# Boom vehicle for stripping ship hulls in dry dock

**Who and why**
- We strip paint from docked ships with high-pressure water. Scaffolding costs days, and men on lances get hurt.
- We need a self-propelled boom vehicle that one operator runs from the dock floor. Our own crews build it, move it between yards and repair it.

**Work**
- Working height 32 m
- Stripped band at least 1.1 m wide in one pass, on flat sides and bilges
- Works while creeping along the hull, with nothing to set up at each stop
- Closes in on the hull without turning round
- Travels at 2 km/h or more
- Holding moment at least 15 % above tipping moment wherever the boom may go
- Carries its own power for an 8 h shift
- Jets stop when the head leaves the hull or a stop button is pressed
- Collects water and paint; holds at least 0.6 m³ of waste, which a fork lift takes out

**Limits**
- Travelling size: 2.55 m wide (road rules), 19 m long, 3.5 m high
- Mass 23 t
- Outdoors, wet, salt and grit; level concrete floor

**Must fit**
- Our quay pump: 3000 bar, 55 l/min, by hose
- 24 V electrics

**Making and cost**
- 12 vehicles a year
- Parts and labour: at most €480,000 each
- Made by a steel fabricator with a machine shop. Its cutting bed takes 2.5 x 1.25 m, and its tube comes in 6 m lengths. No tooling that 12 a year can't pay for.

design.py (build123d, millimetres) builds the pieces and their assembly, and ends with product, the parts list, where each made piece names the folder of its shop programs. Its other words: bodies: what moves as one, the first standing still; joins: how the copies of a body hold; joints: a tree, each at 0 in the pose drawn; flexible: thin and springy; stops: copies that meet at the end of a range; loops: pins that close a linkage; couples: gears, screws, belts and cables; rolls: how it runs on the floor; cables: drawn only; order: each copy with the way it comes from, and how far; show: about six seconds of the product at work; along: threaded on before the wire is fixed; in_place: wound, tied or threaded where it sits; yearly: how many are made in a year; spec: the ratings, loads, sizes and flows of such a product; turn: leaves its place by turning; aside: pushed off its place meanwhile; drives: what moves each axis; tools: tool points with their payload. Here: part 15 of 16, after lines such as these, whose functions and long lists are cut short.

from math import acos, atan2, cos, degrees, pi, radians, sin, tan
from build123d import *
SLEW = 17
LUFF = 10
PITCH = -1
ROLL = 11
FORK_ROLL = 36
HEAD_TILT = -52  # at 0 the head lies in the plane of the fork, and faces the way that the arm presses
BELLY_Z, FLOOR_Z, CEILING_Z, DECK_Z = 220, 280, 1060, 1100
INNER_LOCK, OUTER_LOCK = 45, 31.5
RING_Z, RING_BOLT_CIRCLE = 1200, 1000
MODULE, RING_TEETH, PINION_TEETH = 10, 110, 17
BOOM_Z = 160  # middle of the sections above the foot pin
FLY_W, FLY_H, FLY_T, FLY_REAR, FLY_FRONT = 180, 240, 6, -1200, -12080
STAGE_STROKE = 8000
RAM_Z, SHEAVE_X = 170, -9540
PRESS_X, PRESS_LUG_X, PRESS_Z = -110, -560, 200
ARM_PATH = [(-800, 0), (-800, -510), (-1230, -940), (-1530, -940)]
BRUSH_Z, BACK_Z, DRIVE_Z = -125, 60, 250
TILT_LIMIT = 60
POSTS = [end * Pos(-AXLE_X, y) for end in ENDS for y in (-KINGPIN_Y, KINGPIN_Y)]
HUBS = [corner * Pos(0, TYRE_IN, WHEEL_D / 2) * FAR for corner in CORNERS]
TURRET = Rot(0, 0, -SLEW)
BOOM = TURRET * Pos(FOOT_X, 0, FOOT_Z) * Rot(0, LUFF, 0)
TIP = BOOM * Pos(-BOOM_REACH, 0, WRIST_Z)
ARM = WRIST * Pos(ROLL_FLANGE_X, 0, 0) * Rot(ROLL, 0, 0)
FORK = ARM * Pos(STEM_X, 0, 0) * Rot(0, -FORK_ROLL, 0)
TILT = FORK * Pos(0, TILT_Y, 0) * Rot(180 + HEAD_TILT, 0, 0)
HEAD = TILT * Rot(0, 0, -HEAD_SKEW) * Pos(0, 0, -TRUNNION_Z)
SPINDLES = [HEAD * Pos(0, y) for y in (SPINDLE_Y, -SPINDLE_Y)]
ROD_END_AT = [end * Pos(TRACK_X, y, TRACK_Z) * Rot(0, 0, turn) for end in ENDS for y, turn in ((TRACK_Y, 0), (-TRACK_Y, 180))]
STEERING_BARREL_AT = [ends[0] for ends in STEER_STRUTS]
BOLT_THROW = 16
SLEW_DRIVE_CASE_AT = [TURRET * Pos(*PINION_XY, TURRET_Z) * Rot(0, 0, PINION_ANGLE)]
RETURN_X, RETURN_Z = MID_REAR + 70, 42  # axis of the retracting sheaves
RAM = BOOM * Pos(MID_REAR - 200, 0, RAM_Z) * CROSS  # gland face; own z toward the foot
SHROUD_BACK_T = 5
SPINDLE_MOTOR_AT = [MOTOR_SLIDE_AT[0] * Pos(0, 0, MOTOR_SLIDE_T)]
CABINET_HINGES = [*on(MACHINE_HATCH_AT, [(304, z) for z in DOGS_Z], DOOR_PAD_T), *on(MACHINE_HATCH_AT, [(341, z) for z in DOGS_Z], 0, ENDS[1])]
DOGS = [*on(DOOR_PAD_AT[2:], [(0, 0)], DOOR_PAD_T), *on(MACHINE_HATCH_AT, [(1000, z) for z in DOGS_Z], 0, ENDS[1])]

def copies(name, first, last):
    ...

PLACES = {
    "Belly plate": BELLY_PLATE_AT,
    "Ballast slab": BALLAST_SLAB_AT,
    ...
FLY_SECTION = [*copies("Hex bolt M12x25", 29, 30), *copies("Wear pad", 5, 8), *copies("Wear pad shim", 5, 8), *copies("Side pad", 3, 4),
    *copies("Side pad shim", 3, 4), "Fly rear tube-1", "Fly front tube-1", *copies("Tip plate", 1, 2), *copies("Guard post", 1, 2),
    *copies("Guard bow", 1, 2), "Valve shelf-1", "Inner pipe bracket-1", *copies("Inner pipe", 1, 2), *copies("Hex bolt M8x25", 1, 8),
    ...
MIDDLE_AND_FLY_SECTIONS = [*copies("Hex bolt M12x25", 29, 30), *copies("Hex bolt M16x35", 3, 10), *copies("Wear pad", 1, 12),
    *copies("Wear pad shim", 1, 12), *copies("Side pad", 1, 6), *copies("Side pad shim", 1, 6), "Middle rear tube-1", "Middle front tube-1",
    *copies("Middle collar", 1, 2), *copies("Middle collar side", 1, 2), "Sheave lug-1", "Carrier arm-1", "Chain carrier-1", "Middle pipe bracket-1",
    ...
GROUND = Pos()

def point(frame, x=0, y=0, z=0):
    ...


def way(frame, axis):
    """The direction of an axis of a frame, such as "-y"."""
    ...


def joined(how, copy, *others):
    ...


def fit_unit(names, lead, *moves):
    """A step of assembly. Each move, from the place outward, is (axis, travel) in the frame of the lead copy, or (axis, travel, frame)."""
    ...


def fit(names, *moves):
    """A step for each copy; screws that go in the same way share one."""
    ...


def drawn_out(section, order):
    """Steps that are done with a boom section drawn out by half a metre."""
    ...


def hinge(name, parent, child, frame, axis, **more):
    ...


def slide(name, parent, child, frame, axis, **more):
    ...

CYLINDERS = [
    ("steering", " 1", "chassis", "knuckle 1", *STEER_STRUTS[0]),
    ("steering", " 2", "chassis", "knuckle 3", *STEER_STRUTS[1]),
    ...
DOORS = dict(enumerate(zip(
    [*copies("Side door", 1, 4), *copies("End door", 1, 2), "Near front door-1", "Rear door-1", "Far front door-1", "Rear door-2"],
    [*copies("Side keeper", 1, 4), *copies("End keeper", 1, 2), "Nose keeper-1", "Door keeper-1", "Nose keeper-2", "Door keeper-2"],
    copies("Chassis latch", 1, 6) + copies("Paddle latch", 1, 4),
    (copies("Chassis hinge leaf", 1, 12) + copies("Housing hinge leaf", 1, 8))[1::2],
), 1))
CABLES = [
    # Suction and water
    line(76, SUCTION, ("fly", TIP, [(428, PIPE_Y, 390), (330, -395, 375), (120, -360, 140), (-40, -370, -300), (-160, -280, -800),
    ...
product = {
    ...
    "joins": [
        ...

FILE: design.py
        *joined("weld", "Cabinet side-1", "Cabinet floor-1", "Cabinet front-2"),
        *joined("weld", "Cabinet side-2", "Cabinet floor-1", "Cabinet front-1"),
        *joined("weld", "Tray bearer-1", "Partition-1", "Cabinet side-1"),
        *joined("weld", "Tray bearer-2", "Partition-1", "Cabinet side-1"),
        *joined("weld", "Grating-1", *copies("Fork pocket", 1, 2)),
        *joined("weld", "Bag post-1", "Grating-1", *copies("Bag rail", 2, 3), *copies("Bag rail", 6, 7)),
        *joined("weld", "Bag post-2", "Grating-1", *copies("Bag rail", 1, 2), *copies("Bag rail", 5, 6)),
        *joined("weld", "Bag post-3", "Grating-1", *copies("Bag rail", 3, 4), *copies("Bag rail", 7, 8)),
        *joined("weld", "Bag post-4", "Grating-1", "Bag rail-1", *copies("Bag rail", 4, 5), "Bag rail-8"),
        *joined("rests", "Fork pocket-1", *copies("Tray bearer", 1, 2)),
        *joined("rests", "Fork pocket-2", *copies("Tray bearer", 1, 2)),
        *joined("weld", "Machine shelf-1", "Partition-1", "Cabinet side-2"),
        *joined("weld", "Cabinet rib-1", *copies("Cabinet front", 1, 2)),
        *joined("weld", "Cabinet rear-1", "Cabinet floor-1", "Cabinet side-1"),
        *joined("weld", "Cabinet far rear-1", "Cabinet floor-1", "Partition-1", "Cabinet side-2", "Cabinet rear-1"),
        *joined("weld", "Cabinet lid-1", *copies("Cabinet front", 1, 2), "Partition-1", *copies("Cabinet side", 1, 2), "Cabinet rear-1",
            "Cabinet far rear-1"),
        *joined("weld", "Inlet pipe-1", "Cabinet front-2"),
        *joined("weld", "Cabinet hood-1", "Cabinet lid-1"),
        *joined("weld", "Hose saddle-1", "Cabinet side-1"),
        *joined("weld", "Coupling plate-1", "Cabinet rear-1"),
        *joined("weld", "Waste pipe-1", "Coupling plate-1"),
        *joined("weld", "Waste coupling-1", "Waste pipe-1"),
        *joined("snap", "Grommet 60x5-1", "Cabinet far rear-1"),
        *joined("snap", "Grommet 100x5-1", "Cabinet front-1"),
        *joined("rests", "Filter bag-1", "Grating-1"),
        *joined("glue", "Door gasket-1", "Cabinet rear-1", "Cabinet far rear-1"),
        *joined("weld", "Wall rib-1", "Cabinet side-1"),
        *joined("weld", "Wall rib-2", "Partition-1"),
        *joined("weld", "Wall rib-3", "Cabinet lid-1"),
        *joined("weld", "Cabinet door-1", *copies("Wall rib", 4, 5), *copies("Housing hinge leaf", 9, 10)),
        *joined("weld", "Machine hatch-1", *copies("Housing hinge leaf", 11, 12)),
        *joined("weld", "Inlet pipe-1", *copies("Inlet elbow", 1, 2)),
        *joined("weld", "Cabinet rear-1", *copies("Door pad", 3, 4), "Button plate-1"),
        *joined("weld", "Cabinet far rear-1", *copies("Door pad", 1, 2), *copies("Hinge post", 23, 24), *copies("Dog post", 3, 4), "Button plate-2"),
        *joined("weld", "Hinge post-21", "Door pad-1"),
        *joined("weld", "Hinge post-22", "Door pad-2"),
        *joined("weld", "Dog post-1", "Door pad-3"),
        *joined("weld", "Dog post-2", "Door pad-4"),
        *joined("weld", "Dump shelf-1", "Upper carrier-1"),
        *joined("weld", "Side sill-1", "Chassis side-1"),
        *joined("weld", "Side sill-2", "Chassis side-2"),
        *joined("weld", "End sill-1", "Chassis end-1"),
        *joined("weld", "End sill-2", "Chassis end-2"),
        *joined("glue", "Pilot ring-1", "Turret base-1"),
        *joined("weld", "Side panel-1", "Hinge plate-1", "Hinge plate-3"),
        *joined("weld", "Engine panel-1", "Hinge plate-2", "Hinge plate-4"),
        *joined("weld", "Chain end-1", "Chain trough-1"),
        *joined("weld", "Chain end-2", "Chain carrier-1"),
        *joined("weld", "Push post-1", "Carrier arm-1"),
        *joined("weld", "Push tube-1", "Push post-1", "Chain end-3"),
        *joined("weld", "Push post-3", "Tip plate-2", "Push post-2"),
        *joined("weld", "Push tube-2", "Push post-2", "Chain end-4"),
        *joined("weld", "Push tube-1", *copies("Push gusset", 1, 2)),
        *joined("weld", "Push post-1", *copies("Push gusset", 1, 2)),
        *joined("weld", "Push tube-2", *copies("Push gusset", 3, 4)),
        *joined("weld", "Push post-2", *copies("Push gusset", 3, 4)),
        *joined("weld", "Post cap-1", "Push post-3"),
        *joined("weld", "Post splice-1", "Push post-1", "Carrier arm-1"),
        *joined("weld", "Post splice-2", "Push post-1", "Carrier arm-1"),
        *joined("weld", "Post splice-3", *copies("Push post", 2, 3)),
        *joined("weld", "Post splice-4", *copies("Push post", 2, 3)),
        *joined("weld", "Carrier bridge-1", "Push post-1", "Carrier arm-1", "Chain carrier-1"),
        *joined("weld", "Carrier gusset-1", "Carrier bridge-1", "Chain carrier-1"),
        *joined("weld", "Arm gusset-1", "Carrier arm-1", "Middle collar side-2"),
        *joined("weld", "Shroud back-1", *copies("Sensor post", 1, 2)),
        *joined("weld", "Bar clamp-1", *copies("Clamp peg", 1, 4)),
        *joined("weld", "Bar clamp-2", *copies("Clamp peg", 5, 8)),
        *joined("clamp", "Bar clamp-1", "Spindle-1"),
        *joined("clamp", "Bar clamp-2", "Spindle-2"),
        *joined("weld", "Cabinet far rear-1", *copies("Door stop", 1, 2)),
        *joined("press", "Lead grommet-1", "Sensor post-1"),
        *joined("press", "Lead grommet-2", "Sensor post-2"),
        # Once the stand-off is set, medium thread lock holds the stud of each castor in its post and in its nut; a spanner still frees it
        *[join for k in range(1, 9) for join in joined("glue", f"Castor cup-{k}", f"Castor post-{k}", f"Nut M16-{k + 2}")],
    ],
    "joints": [
        hinge("front steering", "chassis", "knuckle 1", POSTS[0] * Pos(0, 0, DECK_Z), "+z", range=[-OUTER_LOCK, INNER_LOCK]),
        hinge("front far kingpin", "chassis", "knuckle 2", POSTS[1] * Pos(0, 0, DECK_Z), "+z"),
        hinge("rear steering", "chassis", "knuckle 3", POSTS[2] * Pos(0, 0, DECK_Z), "+z", range=[-OUTER_LOCK, INNER_LOCK]),
        hinge("rear near kingpin", "chassis", "knuckle 4", POSTS[3] * Pos(0, 0, DECK_Z), "+z"),
        hinge("front track rod", "knuckle 1", "track rod 1", ROD_END_AT[0], "+z"),
        hinge("rear track rod", "knuckle 3", "track rod 2", ROD_END_AT[2], "+z"),
        *[hinge(f"wheel {k}", f"knuckle {k}", f"wheel {k}", Pos(*point(hub, z=100)), "+y") for k, hub in enumerate(HUBS, 1)],
        hinge("slew", "chassis", "turret", Pos(0, 0, RING_Z + 55), "+z", range=[SLEW - 30, SLEW + 30]),
        hinge("slew pinion", "turret", "pinion", SLEW_DRIVE_CASE_AT[0], "+z"),
        hinge("luff", "turret", "boom", BOOM, "+y", range=[-10 - LUFF, 75 - LUFF], after={"wrist pitch": 30}),
        slide("telescope", "boom", "middle", RAM, "-z", range=[0, STAGE_STROKE], after={"luff": 55}),
        slide("fly stage", "middle", "fly", BOOM * Pos(FLY_REAR, 0, BOOM_Z), "-x"),
        hinge("extend sheave", "middle", "extend sheave", BOOM * Pos(SHEAVE_X, 0, BOOM_Z), "+y"),
        hinge("return sheaves", "middle", "return sheaves", BOOM * Pos(RETURN_X, 0, RETURN_Z), "+y"),
        hinge("wrist pitch", "fly", "wrist", TIP, "+y", range=[-60 - PITCH, 60 - PITCH]),
        hinge("wrist roll", "wrist", "roll", ARM * Pos(80, 0), "+x", range=[-90 - ROLL, 90 - ROLL]),
        hinge("press", "roll", "arm", ARM * Pos(PRESS_X, 0), "+y", range=[-9, 9]),
        # Fork and head have no drive: they hang by their weight, and at work the hull sets them through the eight castors.
        hinge("fork roll", "arm", "fork", FORK * Pos(0, ARM_PATH[3][1]), "-y", range=[-90 - FORK_ROLL, 90 - FORK_ROLL], holds_by="load"),
        hinge("head tilt", "fork", "head", TILT, "+x", range=[-TILT_LIMIT - HEAD_TILT, TILT_LIMIT - HEAD_TILT], holds_by="load"),
        hinge("nozzle drive", "head", "motor shaft", SPINDLE_MOTOR_AT[0], "+z"),
        *[hinge(f"spindle {k}", "head", f"spindle {k}", place * Pos(0, 0, 120), "+z") for k, place in enumerate(SPINDLES, 1)],
        *[hinge(f"{name} eye{k}", base, f"{name} barrel{k}", start, "+y") for name, k, base, _, start, _ in CYLINDERS],
        *[slide(f"{name} stroke{k}", f"{name} barrel{k}", f"{name} rod{k}", start, "+z") for name, k, _, _, start, _ in CYLINDERS],
        *[hinge(f"door {k}", "chassis" if k < 7 else "turret", f"door {k}", PLACES["Hinge post"][2 * k - 2] * Pos(0, 25, 12), "+y",
            range=[0, 90], after={f"latch {k}": BOLT_THROW}) for k in DOORS],
        # The spring inside a bought latch holds its bolt out; it is not drawn
        *[slide(f"latch {k}", f"door {k}", f"bolt {k}", PLACES["Latch bolt"][k - 1] * Pos(-15, 0, -15), "-x", range=[0, BOLT_THROW],
            holds_by=[latch, f"Latch bolt-{k}"]) for k, (_, _, latch, _) in DOORS.items()],
        *[hinge(f"dog {k}", "chassis", f"dog {k}", place * Pos(0, 0, 26), "+z", holds_by=[f"Dog post-{k}", f"Door dog-{k}"])
            for k, place in enumerate(DOGS, 1)],
        hinge("bag door", "chassis", "bag door", CABINET_HINGES[0] * Pos(0, 25, 12), "+y", range=[0, 90], after={"dog 1": 90, "dog 2": 90}),
        hinge("hatch", "chassis", "hatch", CABINET_HINGES[2] * Pos(0, 25, 12), "+y", range=[0, 90], after={"dog 3": 90, "dog 4": 90}),
    ],
    "loops": [
        *[{"between": [f"{name} rod{k}", moved], "at": point(end), "axis": way(end, "+y")} for name, k, _, moved, _, end in CYLINDERS],
        {"between": ["track rod 1", "knuckle 2"], "at": point(ROD_END_AT[1]), "axis": [0, 0, 1]},
        {"between": ["track rod 2", "knuckle 4"], "at": point(ROD_END_AT[3]), "axis": [0, 0, 1]},
    ],
    "stops": [
        *[{"joint": "telescope", "at": at, "between": ["Telescope barrel-1", "Telescope rod-1"]} for at in (0, STAGE_STROKE)],
        *[{"joint": "fork roll", "at": at - FORK_ROLL, "between": ["Stem sector-1", "Cap screw M12x16-1"]} for at in (-90, 90)],
        *[{"joint": "head tilt", "at": at - HEAD_TILT, "between": ["Tilt sector-1", "Cap screw M10x16-1"]} for at in (-TILT_LIMIT, TILT_LIMIT)],
        *[{"joint": f"door {k}", "at": 0, "between": [door, keeper]} for k, (door, keeper, _, _) in DOORS.items()],
        *[{"joint": f"door {k}", "at": 90, "between": [leaf, f"Hinge post-{2 * k}"]} for k, (_, _, _, leaf) in DOORS.items()],
        *[{"joint": f"latch {k}", "at": at, "between": [latch, f"Latch bolt-{k}"]} for k, (_, _, latch, _) in DOORS.items()
            for at in (0, BOLT_THROW)],
        {"joint": "bag door", "at": 0, "between": ["Cabinet door-1", "Door gasket-1"]},
        {"joint": "bag door", "at": 90, "between": ["Cabinet door-1", "Door stop-1"]},
        {"joint": "hatch", "at": 0, "between": ["Machine hatch-1", "Cabinet far rear-1"]},
        {"joint": "hatch", "at": 90, "between": ["Machine hatch-1", "Door stop-1"]},
    ],
    "couples": [
        {"follows": "slew pinion", "drive": "slew", "ratio": RING_TEETH / PINION_TEETH, "between": ["Slew pinion-1", "Slewing ring outer-1"]},
        {"follows": "fly stage", "drive": "telescope", "ratio": 1, "cable": True},
        *[{"follows": f"spindle {k}", "drive": "nozzle drive", "between": [f"Pulley-{k}", "Pulley-3"], "belt": f"Belt-{k}"} for k in (1, 2)],
    ],
    "rolls": {"along": [-1, 0, 0], "wheels": [[f"wheel {k}", f"Tyre-{k}"] for k in range(1, 5)]},
    # Ratings at 240 bar, with the shortest lever that each cylinder has in its range; the peak of the luff is what its valve holds, at 280 bar.
    # Luff and telescope are rated for pushing; their cylinders pull with 187 and 66 kN.
    # Rating and peak of the telescope are set by the 70 bar relief valve on its cap side, which guards the rod if the boom is blocked.
    # Level and fully drawn out, the vehicle would tip. A load moment limiter keeps it within OUTREACH, where the moment that holds it down is
    # at least 1.3 times that which tips it, hoses and chains counted. One channel reads the boom angle sensor and the encoder of the cylinder,
    # the other the length reel and the two luff pressures. Either cuts off "out" and "down", and so does the tilt sensor beyond 3 degrees.
    # The press is fed through a proportional reducing valve. Its pressure is what carries arm and head at the measured pitch and roll, and
    # 1400 N more against the hull, jets included: the slew holds that on an upright side out to 21 m, and its brake out to 35 m.
    # The section of the spindle motor has an open centre, so that the nozzle bars coast to rest.
    # The brake of a cylinder is its holding valve, and that of the wrist roll its self-locking worm
    "drives": [
        *[{"joint": f"wheel {k}", "by": [f"Hub drive case-{k}", f"Hub drive output-{k}"], "rated": 5000, "peak": 6000, "speed": 103,
            "brake": True} for k in range(1, 5)],
        {"joint": "front steering", "by": ["Steering barrel-1", "Steering rod-1"], "rated": 18000, "peak": 21000, "speed": 10, "brake": True},
        {"joint": "rear steering", "by": ["Steering barrel-2", "Steering rod-2"], "rated": 18000, "peak": 21000, "speed": 10, "brake": True},
        {"joint": "slew", "by": ["Slew drive case-1", "Slew pinion-1"], "rated": 30000, "peak": 40000, "speed": 2, "brake": True},
        {"joint": "luff", "by": ["Luff barrel-1", "Luff rod-1"], "rated": 550000, "peak": 640000, "speed": 1.5, "brake": True},
        {"joint": "telescope", "by": ["Telescope rod-1", "Telescope barrel-1"], "rated": 86000, "peak": 86000, "speed": 100, "brake": True},
        {"joint": "wrist pitch", "by": ["Pitch barrel-1", "Pitch rod-1"], "rated": 11000, "peak": 13000, "speed": 5, "brake": True},
        {"joint": "wrist roll", "by": ["Roll drive case-1", "Roll drive output-1"], "rated": 4000, "peak": 6500, "speed": 5, "brake": True},
        {"joint": "press", "by": ["Press barrel-1", "Press rod-1"], "rated": 8000, "peak": 9000, "speed": 4, "brake": True},
        {"joint": "nozzle drive", "by": ["Spindle motor-1", "Motor shaft-1"], "rated": 45, "peak": 60, "speed": 15000},
    ],
    # The head is part of the machine; its load is the reaction of the jets, 650 N.
    "tools": [{"on": "Shroud back-1", "at": point(HEAD, z=BACK_Z - SHROUD_BACK_T), "payload_kg": 65}],
    "cables": CABLES,
    "order": [
        {"put": ["Belly plate-1"]},
        *fit(["Belly plate-2"], ("-x", 20)),
        *fit(["Ballast slab-1"], ("+y", 20)),
        *fit(["Ballast slab-2"], ("+x", 600)),
        *fit(["Ballast slab-3"], ("-x", 320)),
        *fit(["Ballast slab-4"], ("+x", 320)),
        *fit(copies("Deck web", 1, 4), ("-x", 20)),
        *fit(copies("Chassis side", 1, 2), ("+z", 40)),
        *fit(copies("Chassis end", 1, 2), ("-z", 40)),
        *fit(copies("Side sill", 1, 2), ("-x", 40)),
        *fit(copies("End sill", 1, 2), ("-x", 40)),
        *fit(copies("Deck plate", 1, 2), ("+z", 60)),
        *fit(["Ring seat-1"], ("+z", 20)),
        *fit(copies("Side keeper", 1, 4), ("+y", 20)),
        *fit(copies("End keeper", 1, 2), ("+y", 20)),
        *fit(copies("Beam flange", 1, 2), ("-x", 20)),
        *fit(copies("Neck web", 1, 4), ("+y", 220)),
        *fit(copies("Beam web", 1, 4), ("-z", 270)),
        *fit(copies("Beam end", 1, 4), ("-z", 50)),
        *fit(copies("Beam flange", 3, 4), ("+z", 140)),
        *fit(copies("Kingpin sleeve", 1, 4), ("+z", 350)),
        *fit(copies("Lashing eye", 1, 2), ("+x", 30)),
        *fit(["Lashing eye-3"], ("+z", 160)),
        *fit(["Lashing eye-4"], ("-z", 160)),
        *fit(copies("Steering anchor", 1, 2), ("+z", 120)),
        *fit(["Lower carrier-1"], ("+z", 410)),
        *fit(["Lower carrier-2"], ("+x", 740)),
        *fit(["Upper carrier-1"], ("-x", 730)),
        *fit(["Upper carrier-2"], ("+x", 740)),
        *fit(copies("Carrier plate", 1, 2), ("+z", 40)),
        *fit(["Dump shelf-1"], ("+z", 200)),
        *fit(copies("Kingpin bush", 1, 8), ("-z", 740)),
        *fit([f"Grease nipple-{k}" for k in (1, 2, 7, 8)], ("+z", 70), ("-y", 400, GROUND)),
        *fit(copies("Grease nipple", 3, 6), ("+z", 70), ("+y", 400, GROUND)),
        {"group": "knuckle 1", "steps": [
            {"put": ["Knuckle plate-1"]},
            *fit(["Upright-1"], ("-z", 120)),
            *fit(["Hub ring-1"], ("+z", 400)),
            *fit(["Knuckle rib-1"], ("-z", 60)),
            *fit(["Knuckle rib-2"], ("+z", 60)),
            *fit(["Kingpin-1"], ("+z", 30)),
            *fit(["Kingpin collar-1"], ("+z", 490)),
            fit_unit(["Hub drive case-1", "Hub drive output-1"], "Hub drive case-1", ("+z", 590)),
            *fit(copies("Cap screw M16x80", 1, 8), ("+z", 300)),
        ]},
        fit_unit(["@knuckle 1"], "Knuckle plate-1", ("-z", 1030)),
        {"group": "knuckle 2", "steps": [
            {"put": ["Knuckle plate-2"]},
            *fit(["Upright-2"], ("-z", 120)),
            *fit(["Hub ring-2"], ("+z", 400)),
            *fit(["Knuckle rib-3"], ("-z", 60)),
            *fit(["Knuckle rib-4"], ("+z", 60)),
            *fit(["Kingpin-2"], ("+z", 30)),
            *fit(["Kingpin collar-2"], ("+z", 490)),
            fit_unit(["Hub drive case-2", "Hub drive output-2"], "Hub drive case-2", ("+z", 590)),
            *fit(copies("Cap screw M16x80", 9, 16), ("+z", 300)),
        ]},
        fit_unit(["@knuckle 2"], "Knuckle plate-2", ("-z", 1090)),
        {"group": "knuckle 3", "steps": [
            {"put": ["Knuckle plate-3"]},
            *fit(["Upright-3"], ("-z", 120)),
            *fit(["Hub ring-3"], ("+z", 400)),
            *fit(["Knuckle rib-5"], ("-z", 60)),
            *fit(["Knuckle rib-6"], ("+z", 60)),
            *fit(["Kingpin-3"], ("+z", 30)),
            *fit(["Kingpin collar-3"], ("+z", 490)),
            fit_unit(["Hub drive case-3", "Hub drive output-3"], "Hub drive case-3", ("+z", 590)),
            *fit(copies("Cap screw M16x80", 17, 24), ("+z", 300)),
        ]},
        fit_unit(["@knuckle 3"], "Knuckle plate-3", ("-z", 1090)),
        {"group": "knuckle 4", "steps": [
            {"put": ["Knuckle plate-4"]},
            *fit(["Upright-4"], ("-z", 120)),
            *fit(["Hub ring-4"], ("+z", 400)),
            *fit(["Knuckle rib-7"], ("-z", 60)),
            *fit(["Knuckle rib-8"], ("+z", 60)),
            *fit(["Kingpin-4"], ("+z", 30)),
            *fit(["Kingpin collar-4"], ("+z", 490)),
            fit_unit(["Hub drive case-4", "Hub drive output-4"], "Hub drive case-4", ("+z", 590)),
            *fit(copies("Cap screw M16x80", 25, 32), ("+z", 300)),
        ]},
        fit_unit(["@knuckle 4"], "Knuckle plate-4", ("-z", 1090)),
        {"group": "lever 1", "steps": [
            {"put": ["Lever hub-1"]},
            *fit(["Steering lever-1"], ("+z", 60)),
            *fit(["Lever boss-1", "Clevis boss-1"], ("+z", 60)),
            *fit(["Lever jaw-1", "Jaw boss-1"], ("-z", 60)),
        ]},
        fit_unit(["@lever 1"], "Lever hub-1", ("+z", 130)),
        {"group": "lever 2", "steps": [
            {"put": ["Lever hub-2"]},
            *fit(["Steering lever-2"], ("+z", 60)),
            *fit(["Lever boss-2", "Lever boss-5"], ("+z", 60)),
        ]},
        fit_unit(["@lever 2"], "Lever hub-2", ("+z", 130)),
        {"group": "lever 3", "steps": [
            {"put": ["Lever hub-3"]},
            *fit(["Steering lever-3"], ("+z", 60)),
            *fit(["Lever boss-3", "Clevis boss-2"], ("+z", 60)),
            *fit(["Lever jaw-2", "Jaw boss-2"], ("-z", 60)),
        ]},
        fit_unit(["@lever 3"], "Lever hub-3", ("+z", 130)),
        {"group": "lever 4", "steps": [
            {"put": ["Lever hub-4"]},
            *fit(["Steering lever-4"], ("+z", 60)),
            *fit(["Lever boss-4", "Lever boss-6"], ("+z", 60)),
        ]},
        fit_unit(["@lever 4"], "Lever hub-4", ("+z", 130)),
        # A cylinder is lowered onto its anchor, and its rod is then swung into the clevis
        *[fit_unit([f"Steering barrel-{k}", f"Steering rod-{k}"], f"Steering barrel-{k}", ("+y", 200))
            | {"turn": {"at": point(eye), "axis": [0, 0, 1], "angle": 9}} for k, eye in enumerate(STEERING_BARREL_AT, 1)],
        *fit(copies("Grease nipple", 12, 15), ("+z", 70), ("+z", 200, GROUND)),
        *fit(copies("Kingpin cap", 1, 4), ("+z", 30)),
        *fit(copies("Hex bolt M20x45", 1, 4), ("+z", 70)),
        {"group": "track rod 1", "steps": [
            {"put": ["Track rod-1"]},
            *fit(copies("Rod end", 1, 2), ("-y", 20)),
        ]},
        fit_unit(["@track rod 1"], "Track rod-1", ("-y", 50)),
        {"group": "track rod 2", "steps": [
            {"put": ["Track rod-2"]},
            *fit(copies("Rod end", 3, 4), ("-y", 20)),
        ]},
        fit_unit(["@track rod 2"], "Track rod-2", ("-y", 60)),
        *fit(copies("Circlip 50", 1, 2), ("+z", 12), ("+x", 3240)),
        *fit(copies("Steering pin", 1, 2), ("+z", 200)),
        *fit(copies("Steering keeper", 1, 2), ("+z", 100)),
        *fit(copies("Hex bolt M8x20", 17, 24), ("+z", 100)),
        *fit(copies("Track pin", 1, 4), ("-z", 140)),
        *fit(copies("Circlip 50", 3, 6), ("+z", 1040)),
        *fit(copies("Grease nipple", 16, 19), ("+z", 30), ("+z", 100, GROUND)),
        {"group": "wheel 1", "steps": [
            {"put": ["Wheel rim-1"]},
            *fit(["Wheel disc-1"], ("+z", 160)),
            *fit(["Tyre-1"], ("+z", 380)),
        ]},
        fit_unit(["@wheel 1"], "Wheel rim-1", ("+z", 350)),
        {"group": "wheel 2", "steps": [
            {"put": ["Wheel rim-2"]},
            *fit(["Wheel disc-2"], ("+z", 160)),
            *fit(["Tyre-2"], ("+z", 380)),
        ]},
        fit_unit(["@wheel 2"], "Wheel rim-2", ("+z", 350)),
        {"group": "wheel 3", "steps": [
            {"put": ["Wheel rim-3"]},
            *fit(["Wheel disc-3"], ("+z", 160)),
            *fit(["Tyre-3"], ("+z", 380)),
        ]},
        fit_unit(["@wheel 3"], "Wheel rim-3", ("+z", 370)),
        {"group": "wheel 4", "steps": [
            {"put": ["Wheel rim-4"]},
            *fit(["Wheel disc-4"], ("+z", 160)),
            *fit(["Tyre-4"], ("+z", 380)),
        ]},
        fit_unit(["@wheel 4"], "Wheel rim-4", ("+z", 380)),
        *fit(copies("Hex bolt M20x40", 1, 40), ("+z", 180)),
        *fit(["Valve block-1"], ("+z", 190), ("-x", 900)),
        *fit(copies("Hex bolt M12x30", 1, 2), ("+z", 150), ("+x", 3060)),
        *fit(copies("Hex bolt M12x30", 3, 4), ("+z", 150), ("+y", 1630)),
        {"group": "chassis node", "steps": [
            {"put": ["Node box-1"]},
            *fit(["Driver board-1"], ("+z", 70)),
            *fit(copies("Cap screw M3x8", 1, 4), ("+z", 80)),
            fit_unit(["Node lid-1", "Node gasket-1"], "Node lid-1", ("+z", 20)),
            *fit(copies("Cap screw M4x20", 1, 4), ("+z", 40)),
        ]},
        fit_unit(["@chassis node"], "Node box-1", ("+z", 150), ("-x", 900)),
        *fit(copies("Cap screw M6x12", 1, 2), ("+z", 150), ("-x", 760)),
        *fit(copies("Cap screw M6x12", 3, 4), ("+z", 150), ("+y", 1120)),
        {"group": "side door 1", "steps": [
            {"put": ["Side door-1"]},
            *fit(copies("Rivet nut", 1, 2), ("+z", 30)),
            fit_unit(["Chassis latch-1", "Latch bolt-1"], "Chassis latch-1", ("+z", 40)),
            *fit(copies("Cap screw M6x12", 5, 6), ("+z", 30)),
        ]},
        fit_unit(["@side door 1"], "Side door-1", ("-y", 12), ("+z", 580)),
        {"group": "side door 2", "steps": [
            {"put": ["Side door-2"]},
            *fit(copies("Rivet nut", 3, 4), ("+z", 30)),
            fit_unit(["Chassis latch-2", "Latch bolt-2"], "Chassis latch-2", ("+z", 40)),
            *fit(copies("Cap screw M6x12", 7, 8), ("+z", 30)),
        ]},
        fit_unit(["@side door 2"], "Side door-2", ("-y", 12), ("-z", 580)),
        {"group": "side door 3", "steps": [
            {"put": ["Side door-3"]},
            *fit(copies("Rivet nut", 5, 6), ("+z", 30)),
            fit_unit(["Chassis latch-3", "Latch bolt-3"], "Chassis latch-3", ("+z", 40)),
            *fit(copies("Cap screw M6x12", 9, 10), ("+z", 30)),
        ]},
        fit_unit(["@side door 3"], "Side door-3", ("-y", 12), ("+z", 580)),
        {"group": "side door 4", "steps": [
            {"put": ["Side door-4"]},
            *fit(copies("Rivet nut", 7, 8), ("+z", 30)),
            fit_unit(["Chassis latch-4", "Latch bolt-4"], "Chassis latch-4", ("+z", 40)),
            *fit(copies("Cap screw M6x12", 11, 12), ("+z", 30)),
        ]},
        fit_unit(["@side door 4"], "Side door-4", ("-y", 12), ("-z", 580)),
        {"group": "end door 1", "steps": [
            {"put": ["End door-1"]},
            *fit(["Door strip-1"], ("-x", 20)),
            *fit(copies("Rivet nut", 9, 10), ("+z", 30)),
            fit_unit(["Chassis latch-5", "Latch bolt-5"], "Chassis latch-5", ("+z", 40)),
            *fit(copies("Cap screw M6x12", 13, 14), ("+z", 30)),
        ]},

        fit_unit(["@end door 1"], "End door-1", ("+x", 12), ("+z", 600), ("+y", 1200)),
        {"group": "end door 2", "steps": [
            {"put": ["End door-2"]},
            *fit(["Door strip-2"], ("-x", 20)),
            *fit(copies("Rivet nut", 11, 12), ("+z", 30)),
            fit_unit(["Chassis latch-6", "Latch bolt-6"], "Chassis latch-6", ("+z", 40)),
            *fit(copies("Cap screw M6x12", 15, 16), ("+z", 30)),
        ]},
        fit_unit(["@end door 2"], "End door-2", ("+x", 12), ("+z", 600), ("+y", 1200)),
        fit_unit(["Hinge post-1", "Chassis hinge leaf-1"], "Hinge post-1", ("+z", 570)),
        fit_unit(["Hinge post-2", "Chassis hinge leaf-2"], "Hinge post-2", ("+y", 440)),
        fit_unit(["Hinge post-3", "Chassis hinge leaf-3"], "Hinge post-3", ("-y", 440)),
        fit_unit(["Hinge post-4", "Chassis hinge leaf-4"], "Hinge post-4", ("+z", 570)),
        fit_unit(["Hinge post-5", "Chassis hinge leaf-5"], "Hinge post-5", ("+z", 560)),
        fit_unit(["Hinge post-6", "Chassis hinge leaf-6"], "Hinge post-6", ("+y", 440)),
        fit_unit(["Hinge post-7", "Chassis hinge leaf-7"], "Hinge post-7", ("-y", 440)),
        fit_unit(["Hinge post-8", "Chassis hinge leaf-8"], "Hinge post-8", ("+z", 570)),
        fit_unit(["Hinge post-9", "Chassis hinge leaf-9"], "Hinge post-9", ("+z", 620)),
        fit_unit(["Hinge post-10", "Chassis hinge leaf-10"], "Hinge post-10", ("+z", 620)),
        fit_unit(["Hinge post-11", "Chassis hinge leaf-11"], "Hinge post-11", ("+x", 1240, TURRET)),
        fit_unit(["Hinge post-12", "Chassis hinge leaf-12"], "Hinge post-12", ("+x", 820)),
        *fit(copies("Grommet 100x20", 1, 2), ("-z", 640)),
        *fit(["Grommet 100x20-3"], ("-z", 40), ("-x", 740)),
        *fit(["Grommet 100x20-4"], ("-z", 40), ("+x", 740)),
        *fit(copies("Grommet 60x40", 1, 2), ("+z", 240)),
        fit_unit(["Slewing ring outer-1", "Slewing ring inner-1"], "Slewing ring outer-1", ("+z", 100)),
        *fit(copies("Cap screw M20x140", 1, 36), ("+z", 180)),
        {"group": "turret frame", "steps": [
            {"put": ["Turret base-1"]},
            *fit(copies("Luff lug", 1, 2), ("+y", 190)),
            *fit(copies("Lug boss", 1, 2), ("-z", 590)),
            *fit(["Rear cheek-1"], ("+y", 190)),
            *fit(["Rear cheek-2"], ("-z", 400)),
            *fit(["Front cheek-1"], ("+z", 400)),
            *fit(["Front cheek-2"], ("-z", 400)),
            *fit(["Front tie-1"], ("-z", 50)),
            *fit(["Tie rib-1"], ("+x", 50)),
            *fit(["Rear tie-1"], ("+z", 300)),
            *fit(copies("Foot boss", 1, 2), ("-z", 430)),
            *fit(["Valve bay floor-1"], ("-y", 370)),
            *fit(["Engine bay floor-1"], ("+y", 370)),
            *fit(["Control bay floor-1"], ("-y", 840)),
            *fit(["Fuel bay floor-1"], ("+y", 840)),
            *fit(copies("Counterweight", 1, 2), ("+x", 400)),
            *fit(["Pilot ring-1"], ("-z", 70)),
        ]},
        fit_unit(["@turret frame"], "Turret base-1", ("+z", 20)),
        *fit(copies("Cap screw M20x90", 1, 32), ("+z", 1420)),
        *fit(copies("Hex bolt M10x25", 1, 2), ("+z", 1330)),
        fit_unit(["Slew drive case-1", "Slew pinion-1"], "Slew drive case-1", ("+z", 1500)),
        *fit(copies("Cap screw M16x60", 1, 8), ("+z", 1360)),
        {"group": "power pack", "steps": [
            {"put": ["Diesel engine-1"]},
            *fit(["Hydraulic pump-1"], ("+z", 70)),
            *fit(["Hex bolt M12x40-1"], ("+z", 42), ("-y", 190)),
            *fit(["Hex bolt M12x40-2"], ("+z", 42), ("+y", 250)),
            *fit(["Hex bolt M12x40-3"], ("+z", 42), ("-y", 190)),
            *fit(["Hex bolt M12x40-4"], ("+z", 42), ("+y", 250)),
        ]},
        fit_unit(["@power pack"], "Diesel engine-1", ("+z", 1310)),
        *fit(copies("Hex bolt M12x25", 1, 4), ("+z", 27), ("+y", 850)),
        *fit(["Cooler-1"], ("+y", 720)),
        *fit(copies("Hex bolt M12x25", 5, 8), ("+z", 1320)),
        *fit(["Valve block-2"], ("-x", 630)),
        *fit(copies("Hex bolt M12x25", 9, 12), ("+z", 1320)),
        {"group": "turret node", "steps": [
            {"put": ["Node box-2"]},
            *fit(["Driver board-2"], ("+z", 70)),
            *fit(copies("Cap screw M3x8", 5, 8), ("+z", 80)),
            fit_unit(["Node lid-2", "Node gasket-2"], "Node lid-2", ("+z", 20)),
            *fit(copies("Cap screw M4x20", 5, 8), ("+z", 40)),
        ]},
        fit_unit(["@turret node"], "Node box-2", ("-y", 1040)),
        *fit(copies("Cap screw M6x12", 17, 20), ("+z", 1310)),
        {"group": "luff cylinder", "steps": [
            {"put": ["Luff barrel-1"]},
            *fit(["Luff cap-1"], ("-z", 20)),
            *fit(["Luff eye-1"], ("-y", 20)),
            *fit(["Luff mouth-1"], ("+z", 20)),
            *fit(copies("Valve pad", 1, 2), ("+z", 40)),
            *fit(copies("Luff valve", 1, 2), ("+z", 40)),
            *fit(copies("Cap screw M8x45", 1, 4), ("+z", 70)),
            *fit(copies("Luff bush", 1, 2), ("-z", 160)),
            *fit(["Grease nipple-11"], ("+z", 100)),
            {"group": "luff piston rod", "steps": [
                {"put": ["Luff rod-1"]},
                *fit(["Rod plug-1"], ("+z", 40)),
                *fit(["Rod foot-1"], ("-z", 40)),
                *fit(["Rod saddle-1"], ("+y", 20)),
                *fit(["Rod cross tube-1"], ("-y", 30)),
                *fit(copies("Foot bush", 1, 2), ("-z", 100)),
                *fit(["Grease nipple-10"], ("+z", 100)),
                {"group": "luff gland", "steps": [
                    {"put": ["Luff gland-1"]},
                    *fit(["Rod seal-1"], ("+z", 70)),
                    *fit(["Rod wiper-1"], ("+z", 20)),
                    *fit(["Gland O-ring-1"], ("-z", 40)),
                ]},
                fit_unit(["@luff gland"], "Luff gland-1", ("-z", 1700)),
                {"group": "luff piston", "steps": [
                    {"put": ["Luff piston-1"]},
                    *fit(["Piston seal-1"], ("-z", 60)),
                    *fit(copies("Guide ring", 1, 2), ("-z", 50)),
                    *fit(["Piston O-ring-1"], ("+z", 30)),
                ]},
                fit_unit(["@luff piston"], "Luff piston-1", ("-z", 40)),
                *fit(copies("Cap screw M12x65", 1, 6), ("+z", 100)),
            ]},
            fit_unit(["@luff piston rod"], "Luff rod-1", ("+z", 2100)),
            *fit(copies("Cap screw M10x50", 1, 2), ("+z", 780)),
            *fit(copies("Cap screw M10x50", 3, 7), ("+z", 52), ("+y", 90)),
            *fit(copies("Cap screw M10x50", 8, 11), ("+z", 850)),
            *fit(copies("Cap screw M10x50", 12, 16), ("+z", 52), ("-y", 90)),
            *fit(copies("Cap screw M10x50", 17, 18), ("+z", 780)),
        ]},
        fit_unit(["@luff cylinder"], "Luff barrel-1", ("+x", 1530)),
        *fit(["Luff base pin-1"], ("-z", 1490)),
        *fit(copies("Pin keeper", 1, 2), ("+z", 1540)),
        *fit(copies("Hex bolt M16x35", 1, 2), ("+z", 1550)),
        *fit(copies("Hex bolt M8x25", 9, 12), ("+z", 1550)),
        {"group": "tank 1", "steps": [
            {"put": ["Tank floor-1"]},
            *fit(["Tank wall-1"], ("+z", 20)),
            *fit(["Tank wall-2"], ("-y", 380)),
            *fit(["Tank top-1"], ("+z", 20)),
            *fit(["Tank head-1"], ("+z", 920)),
            *fit(copies("Cap screw M8x20", 1, 4), ("+z", 160)),
        ]},
        fit_unit(["@tank 1"], "Tank floor-1", ("-y", 1010)),
        {"group": "tank 2", "steps": [
            {"put": ["Tank floor-2"]},
            *fit(["Tank wall-3"], ("+z", 20)),
            *fit(["Tank wall-4"], ("-y", 380)),
            *fit(["Tank top-2"], ("+z", 20)),
            *fit(["Tank head-2"], ("+z", 920)),
            *fit(copies("Cap screw M8x20", 5, 8), ("+z", 160)),
        ]},
        fit_unit(["@tank 2"], "Tank floor-2", ("+x", 1400)),
        *fit(copies("Hex bolt M12x25", 13, 20), ("+z", 1740)),
        *fit(copies("Battery", 1, 2), ("-y", 650)),
        *fit(copies("Hex bolt M12x25", 21, 24), ("+z", 1730)),
        *fit(["Control cabinet-1"], ("+z", 1720)),
        *fit(copies("Hex bolt M12x25", 25, 28), ("+z", 1730)),
        {"group": "near housing", "steps": [
            {"put": ["Near roof-1"]},
            *fit(["Near hood-1"], ("-x", 20)),
            *fit(["Tail panel-1"], ("+x", 200)),
            *fit(["Inner panel-1"], ("-z", 20)),
            *fit(["Housing post-1"], ("+y", 840)),
            *fit(copies("Panel post", 1, 2), ("-y", 70)),
            *fit(["Nose post-1"], ("-y", 240)),
            *fit(copies("Post foot", 1, 3), ("-y", 240)),
            *fit(["Post foot-4"], ("+y", 840)),
            *fit(["Nose keeper-1"], ("-y", 220)),
            *fit(["Door keeper-1"], ("+y", 30)),
            *fit(copies("Rivet nut", 13, 20), ("+z", 30)),
            {"group": "near front door", "steps": [
                {"put": ["Near front door-1"]},
                *fit(copies("Rivet nut", 21, 22), ("+z", 210)),
                fit_unit(["Paddle latch-1", "Latch bolt-7"], "Paddle latch-1", ("+z", 210)),
                *fit(copies("Cap screw M6x12", 23, 24), ("+z", 200)),
            ]},
            fit_unit(["@near front door"], "Near front door-1", ("-z", 22, GROUND), ("-y", 400, TURRET)),
            {"group": "near rear door", "steps": [
                {"put": ["Rear door-1"]},
                *fit(copies("Rivet nut", 23, 24), ("+z", 30)),
                fit_unit(["Paddle latch-2", "Latch bolt-8"], "Paddle latch-2", ("+z", 40)),
                *fit(copies("Cap screw M6x12", 25, 26), ("+z", 30)),
            ]},
            fit_unit(["@near rear door"], "Rear door-1", ("-z", 34, GROUND), ("-y", 400, TURRET)),
            fit_unit(["Hinge post-13", "Housing hinge leaf-1"], "Hinge post-13", ("+z", 30)),
            fit_unit(["Hinge post-14", "Housing hinge leaf-2"], "Hinge post-14", ("+z", 30)),
            fit_unit(["Hinge post-15", "Housing hinge leaf-3"], "Hinge post-15", ("+z", 30)),
            fit_unit(["Hinge post-16", "Housing hinge leaf-4"], "Hinge post-16", ("+z", 30)),
            {"group": "side panel", "steps": [
                {"put": ["Side panel-1"]},
                *fit(["Hinge plate-1", "Hinge plate-3"], ("-y", 40, TURRET)),
            ]},
            fit_unit(["@side panel"], "Side panel-1", ("-y", 1120)),
            *fit(copies("Cap screw M6x12", 27, 30), ("+z", 40)),
            *fit(["Louvre-1"], ("+z", 20)),
            *fit(copies("Cap screw M6x12", 31, 34), ("+z", 30)),
        ]},
        fit_unit(["@near housing"], "Near roof-1", ("+z", 1740)),
        *fit(copies("Hex bolt M12x30", 7, 10), ("+z", 1420)),
        {"group": "far housing", "steps": [
            {"put": ["Far roof-1"]},
            *fit(["Far hood-1"], ("-x", 20)),
            *fit(["Tail panel-2"], ("+x", 200)),
            *fit(["Inner panel-2"], ("+z", 20)),
            *fit(["Housing post-2"], ("+y", 840)),
            *fit(copies("Panel post", 3, 4), ("-y", 70)),
            *fit(["Nose post-2"], ("-y", 150)),
            *fit(copies("Post foot", 5, 7), ("-y", 150)),
            *fit(["Post foot-8"], ("+y", 840)),
            *fit(["Nose keeper-2"], ("-y", 100)),
            *fit(["Door keeper-2"], ("+y", 30)),
            *fit(copies("Rivet nut", 25, 32), ("+z", 30)),
            {"group": "far front door", "steps": [
                {"put": ["Far front door-1"]},
                *fit(copies("Rivet nut", 33, 34), ("+z", 70)),
                fit_unit(["Paddle latch-3", "Latch bolt-9"], "Paddle latch-3", ("+z", 90)),
                *fit(copies("Cap screw M6x12", 35, 36), ("+z", 70)),
            ]},
            fit_unit(["@far front door"], "Far front door-1", ("-z", 22, GROUND), ("+y", 400, TURRET)),
            {"group": "far rear door", "steps": [
                {"put": ["Rear door-2"]},
                *fit(copies("Rivet nut", 35, 36), ("+z", 30)),
                fit_unit(["Paddle latch-4", "Latch bolt-10"], "Paddle latch-4", ("+z", 40)),
                *fit(copies("Cap screw M6x12", 37, 38), ("+z", 30)),
            ]},
            fit_unit(["@far rear door"], "Rear door-2", ("-z", 34, GROUND), ("+y", 400, TURRET)),
            fit_unit(["Hinge post-17", "Housing hinge leaf-5"], "Hinge post-17", ("+z", 30)),
            fit_unit(["Hinge post-18", "Housing hinge leaf-6"], "Hinge post-18", ("+z", 30)),
            fit_unit(["Hinge post-19", "Housing hinge leaf-7"], "Hinge post-19", ("+z", 30)),
            fit_unit(["Hinge post-20", "Housing hinge leaf-8"], "Hinge post-20", ("+z", 30)),
            {"group": "engine panel", "steps": [
                {"put": ["Engine panel-1"]},
                *fit(["Hinge plate-2", "Hinge plate-4"], ("+y", 40, TURRET)),
            ]},
            fit_unit(["@engine panel"], "Engine panel-1", ("-y", 1120)),
            *fit(copies("Cap screw M6x12", 39, 42), ("+z", 40)),
            *fit(["Louvre-2"], ("+z", 20)),
            *fit(copies("Cap screw M6x12", 43, 46), ("+z", 30)),
        ]},
        fit_unit(["@far housing"], "Far roof-1", ("+z", 1740)),
        *fit(["Hex bolt M12x30-11"], ("+z", 32), ("-y", 130)),
        *fit(copies("Hex bolt M12x30", 12, 13), ("+z", 1420)),
        *fit(["Hex bolt M12x30-14"], ("+z", 32), ("-y", 630)),
        *fit(copies("Rivet nut", 37, 39), ("+z", 640)),
        *fit(["Beacon-1"], ("+z", 630)),
        *fit(copies("Cap screw M6x12", 47, 49), ("+z", 640)),
        {"group": "boom", "steps": [
            {"put": ["Base rear tube-1"]},
            *fit(["Base front tube-1"], ("-z", 20)),
            *fit(copies("Base collar", 1, 2), ("-z", 290)),
            *fit(["Base collar side-1"], ("+z", 20)),
            *fit(["Base collar side-2"], ("-z", 20)),
            {"group": "boom end", "steps": [
                {"put": ["Boom end plate-1"]},
                *fit(copies("Nut M16", 11, 12) + copies("Rope adjuster M16", 1, 2), ("+z", 180)),
                *fit(copies("Nut M16", 1, 2), ("+z", 60)),
            ]},
            fit_unit(["@boom end"], "Boom end plate-1", ("+z", 300)),
            *fit(["Foot plate-1"], ("+z", 50)),
            *fit(["Foot plate-2"], ("-z", 50)),
            *fit(["Foot tube-1"], ("+z", 390)),
            *fit(["Luff plate-1"], ("+z", 80)),
            *fit(["Luff plate-2"], ("-z", 80)),
            *fit(copies("Luff boss", 1, 2), ("-z", 80)),
            *fit(["Luff web-1"], ("-z", 900)),
            *fit(["Rest plate-1"], ("+y", 330)),
            *fit(copies("Pipe arm", 1, 6), ("+y", 50)),
            *fit(copies("Pipe saddle", 1, 6), ("+y", 80)),
            *fit(copies("Tray arm", 1, 7), ("+y", 350)),
            *fit(["Tray arm-8"], ("+z", 370)),
            *fit(copies("Hose tray", 1, 4), ("-x", 360)),
            *fit(copies("Trough arm", 1, 4), ("-z", 600)),
            *fit(copies("Chain trough", 1, 2), ("+x", 290)),
            *fit(["Chain end-1"], ("+y", 600)),
            *fit(copies("Foot bush", 3, 4), ("-z", 340)),
            *fit(["Grease nipple-9"], ("+z", 300)),
            {"group": "outer pipe", "steps": [
                {"put": ["Outer pipe-1"]},
                *fit(["Outer pipe-2"], ("+z", 20)),
                *fit(["Outer pipe gland-1"], ("-z", 60)),
                *fit(["Outer guide ring-1"], ("-z", 60)),
                *fit(["Outer pipe seal-1"], ("-z", 40)),
            ]},
            fit_unit(["@outer pipe"], "Outer pipe-1", ("+y", 80)),
            *fit(copies("Pipe cap", 1, 6), ("+y", 90)),
            *fit(copies("Cap screw M8x30", 1, 12), ("+z", 100)),
            {"group": "middle section", "steps": [
                {"put": ["Middle rear tube-1"]},
                *fit(["Middle front tube-1"], ("-z", 20)),
                *fit(copies("Middle collar", 1, 2), ("-z", 280)),
                *fit(["Middle collar side-1"], ("+z", 20)),
                *fit(["Middle collar side-2"], ("-z", 20)),
                *fit(["Sheave lug-1"], ("+x", 100)),
                *fit(["Carrier arm-1"], ("+z", 20)),
                *fit(["Chain carrier-1"], ("+x", 90)),
                *fit(["Push post-1"], ("-z", 400)),
                *fit(["Push tube-1"], ("+y", 120)),
                *fit(["Push gusset-1"], ("+z", 30), ("+y", 400)),
                *fit(["Push gusset-2"], ("-z", 200)),
                *fit(["Carrier bridge-1", "Carrier gusset-1"], ("-z", 200)),
                *fit(["Arm gusset-1"], ("-x", 30), ("+y", 400)),
                *fit(["Post splice-1"], ("-z", 30), ("+y", 600)),
                *fit(["Post splice-2"], ("-y", 300)),
                *fit(copies("Chain end", 2, 3), ("+y", 600)),
                *fit(copies("Carrier skid", 1, 2), ("-y", 100)),
                *fit(copies("Skid sleeve", 1, 4), ("+z", 100)),
                *fit(copies("Cap screw M6x30", 5, 8), ("+z", 100)),
                *fit(["Middle pipe bracket-1"], ("+y", 40)),
                *fit(["Middle pipe mount-1"], ("+z", 60), ("-y", 400, BOOM)),
                *fit(["Middle pipe clip-1"], ("+z", 40), ("-y", 400, BOOM)),
                {"group": "middle pipe", "steps": [
                    {"put": ["Middle pipe-1"]},
                    *fit(["Middle pipe-2"], ("+z", 20)),
                    *fit(["Middle pipe gland-1"], ("-z", 60)),
                    *fit(["Middle guide ring-1"], ("-z", 60)),
                    *fit(["Middle pipe seal-1"], ("-z", 40)),
                ]},
                fit_unit(["@middle pipe"], "Middle pipe-1", ("-z", 11000)),
                *fit(copies("Return sheave", 1, 2), ("+x", 110)),
                *fit(["Return pin-1"], ("-z", 510)),
                *fit(["Circlip 25-1"], ("+z", 250)),
                *fit(copies("Wear pad shim", 1, 2), ("+z", 240)),
                *fit(copies("Wear pad shim", 3, 4), ("-x", 310)),
                *fit(copies("Wear pad", 1, 2), ("+z", 240)),
                *fit(copies("Wear pad", 3, 4), ("-x", 310)),
                *fit(copies("Side pad shim", 1, 2), ("-x", 310)),
                *fit(copies("Side pad", 1, 2), ("-x", 310)),
                *fit(copies("Hex bolt M8x30", 1, 8), ("+z", 32), ("+x", 10870)),
                *fit(copies("Hex bolt M8x20", 1, 4), ("+z", 22), ("+x", 10870)),
                {"group": "fly section", "steps": [
                    {"put": ["Fly rear tube-1"]},
                    *fit(["Fly front tube-1"], ("-z", 20)),
                    *fit(["Tip plate-1"], ("+z", 20)),
                    *fit(["Tip plate-2"], ("-z", 20)),
                    *fit(["Tip doubler-1"], ("+z", 20)),
                    *fit(["Guard post-1"], ("-y", 20)),
                    *fit(["Guard post-2"], ("+y", 20)),
                    *fit(copies("Guard bow", 1, 2), ("+x", 150)),
                    *fit(["Valve shelf-1"], ("+y", 390)),
                    *fit(["Push post-3"], ("+z", 400)),
                    *fit(["Push post-2"], ("-z", 400)),
                    *fit(["Push tube-2"], ("+y", 120)),
                    *fit(["Push gusset-3"], ("+z", 30), ("+y", 400)),
                    *fit(["Push gusset-4"], ("-z", 200)),
                    *fit(["Post cap-1"], ("+z", 200)),
                    *fit(["Post splice-3"], ("-z", 30), ("+y", 600)),
                    *fit(["Post splice-4"], ("+x", 300)),
                    *fit(["Chain end-4"], ("+y", 200)),
                    *fit(["Inner pipe bracket-1"], ("+y", 290)),
                    *fit(["Inner pipe mount-1"], ("+z", 60), ("-y", 400, BOOM)),
                    *fit(["Inner pipe clip-1"], ("+z", 40), ("-y", 400, BOOM)),
                    {"group": "inner pipe", "steps": [
                        {"put": ["Inner pipe-1"]},
                        *fit(["Inner pipe-2"], ("+z", 20)),
                    ]},
                    fit_unit(["@inner pipe"], "Inner pipe-1", ("+z", 11000)),
                    *fit(["Wear pad shim-5"], ("+z", 290)),
                    *fit(copies("Wear pad shim", 6, 8), ("-x", 280)),
                    *fit(["Wear pad-5"], ("+z", 290)),
                    *fit(copies("Wear pad", 6, 8), ("-x", 300)),
                    *fit(copies("Side pad shim", 3, 4), ("-x", 350)),
                    *fit(copies("Side pad", 3, 4), ("-x", 350)),
                    *fit(copies("Hex bolt M8x25", 1, 8), ("+z", 27), ("+x", 10970)),
                    *fit(copies("Hex bolt M8x16", 1, 4), ("+z", 18), ("+x", 10970)),
                    {"group": "telescope cylinder", "steps": [
                        {"put": ["Telescope barrel-1", "Telescope rod-1"]},
                        *fit(["Extend sheave-1"], ("-x", 190)),
                        *fit(["Sheave pin-1"], ("-z", 170)),
                        *fit(["Circlip 40-1"], ("+z", 50)),
                        *fit(["Ram shoe-1"], ("+z", 40)),
                        *fit(copies("Shoe sleeve", 1, 4), ("+z", 50)),
                        *fit(copies("Cap screw M6x30", 1, 4), ("+z", 50)),
                    ]},
                    fit_unit(["@telescope cylinder"], "Telescope barrel-1", ("+z", 8520)),
                    {"group": "fly anchor", "steps": [
                        {"put": ["Fly anchor-1"]},
                        *fit(copies("Rope terminal M16", 1, 2), ("+z", 110)),
                        *fit(copies("Rope terminal M10", 1, 2), ("+z", 90)),
                        *fit(["Ram rest-1"], ("+z", 20)),
                        *fit(copies("Rest sleeve", 1, 2), ("+z", 40)),
                        *fit(copies("Cap screw M6x16", 1, 2), ("+z", 40)),
                    ]},
                    fit_unit(["@fly anchor"], "Fly anchor-1", ("+z", 120), ("-y", 400)),
                    *fit(copies("Hex bolt M12x25", 29, 30), ("+z", 140)),
                ]},
                fit_unit(["@fly section"], "Fly rear tube-1", ("-z", 11420)),
                *fit(copies("Ram shim", 1, 2), ("-z", 80, BOOM), ("+x", 900, BOOM)),
                *fit(copies("Hex bolt M16x35", 3, 10), ("+z", 420)),
                *drawn_out(FLY_SECTION, fit(copies("Wear pad shim", 9, 12), ("-x", 200, BOOM), ("-z", 800))),
                *drawn_out(FLY_SECTION, fit(copies("Wear pad", 9, 12), ("-x", 200, BOOM), ("-z", 800))),
                *drawn_out(FLY_SECTION, fit(copies("Side pad shim", 5, 6), ("-x", 200, BOOM), ("-z", 40), ("-z", 800, BOOM))),
                *drawn_out(FLY_SECTION, fit(copies("Side pad", 5, 6), ("-x", 200, BOOM), ("-z", 40), ("-z", 800, BOOM))),
                *fit(copies("Hex bolt M8x30", 9, 16), ("+z", 300)),
                *fit(copies("Hex bolt M8x20", 5, 8), ("+z", 400)),
                *fit(["Inner tail ring-1"], ("+z", 1200)),
            ]},
            fit_unit(["@middle section"], "Middle rear tube-1", ("-z", 11140)),
            *fit(copies("Hex bolt M16x45", 1, 4), ("+z", 400)),
            {"group": "mouth anchor", "steps": [
                {"put": ["Mouth anchor-1"]},
                *fit(copies("Nut M10", 3, 4) + copies("Rope adjuster M10", 1, 2), ("+z", 160)),
                *fit(copies("Nut M10", 1, 2), ("+z", 40)),
            ]},
            *drawn_out(MIDDLE_AND_FLY_SECTIONS, [fit_unit(["@mouth anchor"], "Mouth anchor-1", ("-x", 200, BOOM), ("-y", 800))]),
            *fit(copies("Hex bolt M12x30", 5, 6), ("+z", 300)),
            *drawn_out(MIDDLE_AND_FLY_SECTIONS, fit(copies("Wear pad shim", 13, 16), ("-x", 200, BOOM), ("-z", 800))),
            *drawn_out(MIDDLE_AND_FLY_SECTIONS, fit(copies("Wear pad", 13, 16), ("-x", 200, BOOM), ("-z", 800))),
            *drawn_out(MIDDLE_AND_FLY_SECTIONS, fit(copies("Side pad shim", 7, 8), ("-x", 200, BOOM), ("-z", 40), ("-z", 800, BOOM))),
            *drawn_out(MIDDLE_AND_FLY_SECTIONS, fit(copies("Side pad", 7, 8), ("-x", 200, BOOM), ("-z", 40), ("-z", 800, BOOM))),
            *fit(copies("Hex bolt M8x30", 17, 24), ("+z", 300)),
            *fit(copies("Hex bolt M8x20", 9, 12), ("+z", 70), ("-z", 400, BOOM)),
            *fit(["Middle tail ring-1"], ("+z", 1400)),
            *fit([*copies("Hand hole cover", 1, 2), "Length reel-1"], ("+z", 300)),
            *fit(copies("Cap screw M6x12", 64, 71), ("+z", 300)),
            *fit(["Boom angle sensor-1"], ("+z", 320)),
            *fit(copies("Cap screw M6x12", 21, 22), ("+z", 330)),
        ]},
        fit_unit(["@boom"], "Base rear tube-1", ("+y", 430)),
        *fit(["Foot pin-1"], ("-z", 1400)),
        *fit(copies("Pin keeper", 3, 4), ("+z", 1410)),
        *fit(copies("Hex bolt M16x35", 11, 12), ("+z", 1440)),
        *fit(copies("Hex bolt M8x25", 13, 16), ("+z", 1440)),
        *fit(["Luff top pin-1"], ("+z", 1850)),
        *fit(["Pin keeper-5"], ("-y", 750)),
        *fit(["Pin keeper-6"], ("+z", 1510)),
        *fit(copies("Hex bolt M16x35", 13, 14), ("+z", 1530)),
        *fit(copies("Hex bolt M8x25", 17, 20), ("+z", 1530)),
        *fit(["Tip valve block-1"], ("+y", 430)),
        *fit(copies("Hex bolt M12x25", 31, 34), ("+z", 730)),
        {"group": "wrist bracket", "steps": [
            {"put": ["Wrist flange-1"]},
            *fit(["Wrist cheek-1"], ("+x", 20)),
            *fit(["Wrist cheek-2"], ("-z", 110)),
            *fit(copies("Wrist rib", 1, 2), ("-y", 100)),
            *fit(["Wrist tube-1"], ("-z", 200)),
            *fit(copies("Wrist bush", 1, 2), ("-z", 130)),
            fit_unit(["Pitch barrel-1", "Pitch rod-1"], "Pitch barrel-1", ("-z", 170)),
            *fit(["Crank pin-1"], ("-z", 250)),
            *fit(["Circlip 40-2"], ("+z", 90)),
        ]},
        fit_unit(["@wrist bracket"], "Wrist flange-1", ("+y", 40), ("-z", 760)),
        *fit(copies("Tip pin", 1, 2), ("-z", 1790)),
        *fit(copies("Circlip 40", 3, 4), ("+z", 550)),
        fit_unit(["Roll drive case-1", "Roll drive output-1"], "Roll drive case-1", ("+z", 20)),
        *fit(copies("Hex bolt M12x40", 5, 9), ("+z", 42), ("+y", 450)),
        *fit(copies("Hex bolt M12x40", 10, 12), ("+z", 42), ("-y", 1910)),
        {"group": "roll bracket", "steps": [
            {"put": ["Roll flange-1"]},
            *fit(["Press cheek-1"], ("-x", 20)),
            *fit(["Press cheek-2"], ("-z", 100)),
            *fit(["Node stay-1"], ("+z", 90)),
            *fit(["Node plate-1"], ("+z", 20)),
        ]},
        fit_unit(["@roll bracket"], "Roll flange-1", ("-z", 20)),
        *fit(copies("Cap screw M12x40", 1, 12), ("+z", 200)),
        {"group": "pressing arm", "steps": [
            {"put": ["Press link-1"]},
            *fit(["Link eye-1"], ("+x", 20)),
            *fit(["Press lug-1"], ("+y", 20)),
            *fit(["Press lug-2"], ("-z", 40)),
            *fit(["Knee plate-1"], ("+z", 90)),
            *fit(["Arm root-1"], ("+z", 120)),
            *fit(["Arm mitre plate-1"], ("+z", 90)),
            *fit(["Arm diagonal-1"], ("+z", 90)),
            *fit(["Arm mitre plate-2"], ("+z", 90)),
            *fit(["Arm end-1"], ("+z", 30)),
            *fit(["Stem block-1"], ("-x", 20)),
            *fit(["Stem sleeve-1"], ("+z", 40)),
            *fit(copies("Link bush", 1, 2), ("-z", 460)),
            *fit(copies("Stem bush", 1, 2), ("-z", 770)),
            *fit(["Cap screw M12x16-1"], ("+z", 760)),
            *fit(["Grease cup-1"], ("+z", 30)),
        ]},
        fit_unit(["@pressing arm"], "Press link-1", ("+z", 120)),
        *fit(["Crank pin-2"], ("-z", 400)),
        *fit(["Circlip 40-5"], ("+z", 12), ("-y", 1610)),
        fit_unit(["Press barrel-1", "Press rod-1"], "Press barrel-1", ("+x", 230)),
        *fit(["Press base pin-1"], ("-z", 440)),
        *fit(["Circlip 25-2"], ("+z", 12), ("+y", 230)),
        *fit(["Press rod pin-1"], ("-z", 2340)),
        *fit(["Circlip 25-3"], ("+z", 180)),
        {"group": "wrist node", "steps": [
            {"put": ["Node box-3"]},
            *fit(["Driver board-3"], ("+z", 70)),
            *fit(copies("Cap screw M3x8", 9, 12), ("+z", 80)),
            fit_unit(["Node lid-3", "Node gasket-3"], "Node lid-3", ("+z", 20)),
            *fit(copies("Cap screw M4x20", 9, 12), ("+z", 40)),
        ]},
        fit_unit(["@wrist node"], "Node box-3", ("+y", 580)),
        *fit(copies("Cap screw M6x10", 1, 4), ("+z", 2080)),
        {"group": "fork and head", "steps": [
            {"put": ["Fork bar-1"]},
            *fit(copies("Fork mitre plate", 1, 2), ("-z", 70)),
            *fit(["Fork diagonal-1"], ("-z", 70)),
            *fit(["Fork diagonal-2"], ("+x", 70)),
            *fit(copies("Fork leg", 1, 2), ("-z", 40)),
            *fit(copies("Leg cap", 1, 2), ("-z", 20)),
            *fit(copies("Tilt boss", 1, 2), ("+z", 80)),
            *fit(copies("Stop boss", 1, 2), ("-z", 80)),
            *fit(["Stem sector-1"], ("+z", 20)),
            *fit(["Fork stem-1"], ("+z", 90)),
            *fit(["Tilt bush-1"], ("-z", 40), ("+y", 100)),
            *fit(["Tilt bush-2"], ("-z", 40)),
            *fit(["Tilt bush-3"], ("-z", 40), ("+y", 100)),
            *fit(["Tilt bush-4"], ("-z", 40)),
            {"group": "head", "steps": [
                {"put": ["Shroud back-1"]},
                *fit(copies("Spindle pad", 1, 2), ("-z", 20)),
                *fit(["Lower shroud-1"], ("-z", 60)),
                *fit(["Upper shroud-1"], ("+z", 190)),
                *fit(copies("Rim tube", 1, 2), ("+z", 40)),
                *fit(["Stiffening ring-1"], ("+z", 70)),
                *fit(["Brush flange-1"], ("-z", 20)),
                *fit(["Suction outlet-1"], ("+z", 180)),
                *fit(copies("Trunnion pad", 1, 2), ("+z", 40)),
                *fit(copies("Trunnion", 1, 2), ("+z", 160)),
                *fit(["Tilt sector-1"], ("+z", 60)),
                *fit(["Tilt sector-2"], ("-z", 60)),
                *fit(copies("Drive post", 1, 4), ("+z", 210)),
                *fit(["Lifting eye-1"], ("+y", 200)),
                *fit(copies("Castor post", 1, 8), ("-z", 170)),
                *fit(copies("Hex bolt M16x30", 1, 8), ("+z", 240)),
                *fit(copies("Sensor post", 1, 2), ("-z", 170)),
                *fit(copies("Castor rib", 1, 4), ("-y", 170)),
                *fit(copies("Hull sensor", 1, 2), ("-z", 80)),
                *fit(copies("Lead grommet", 1, 2), ("+z", 240)),
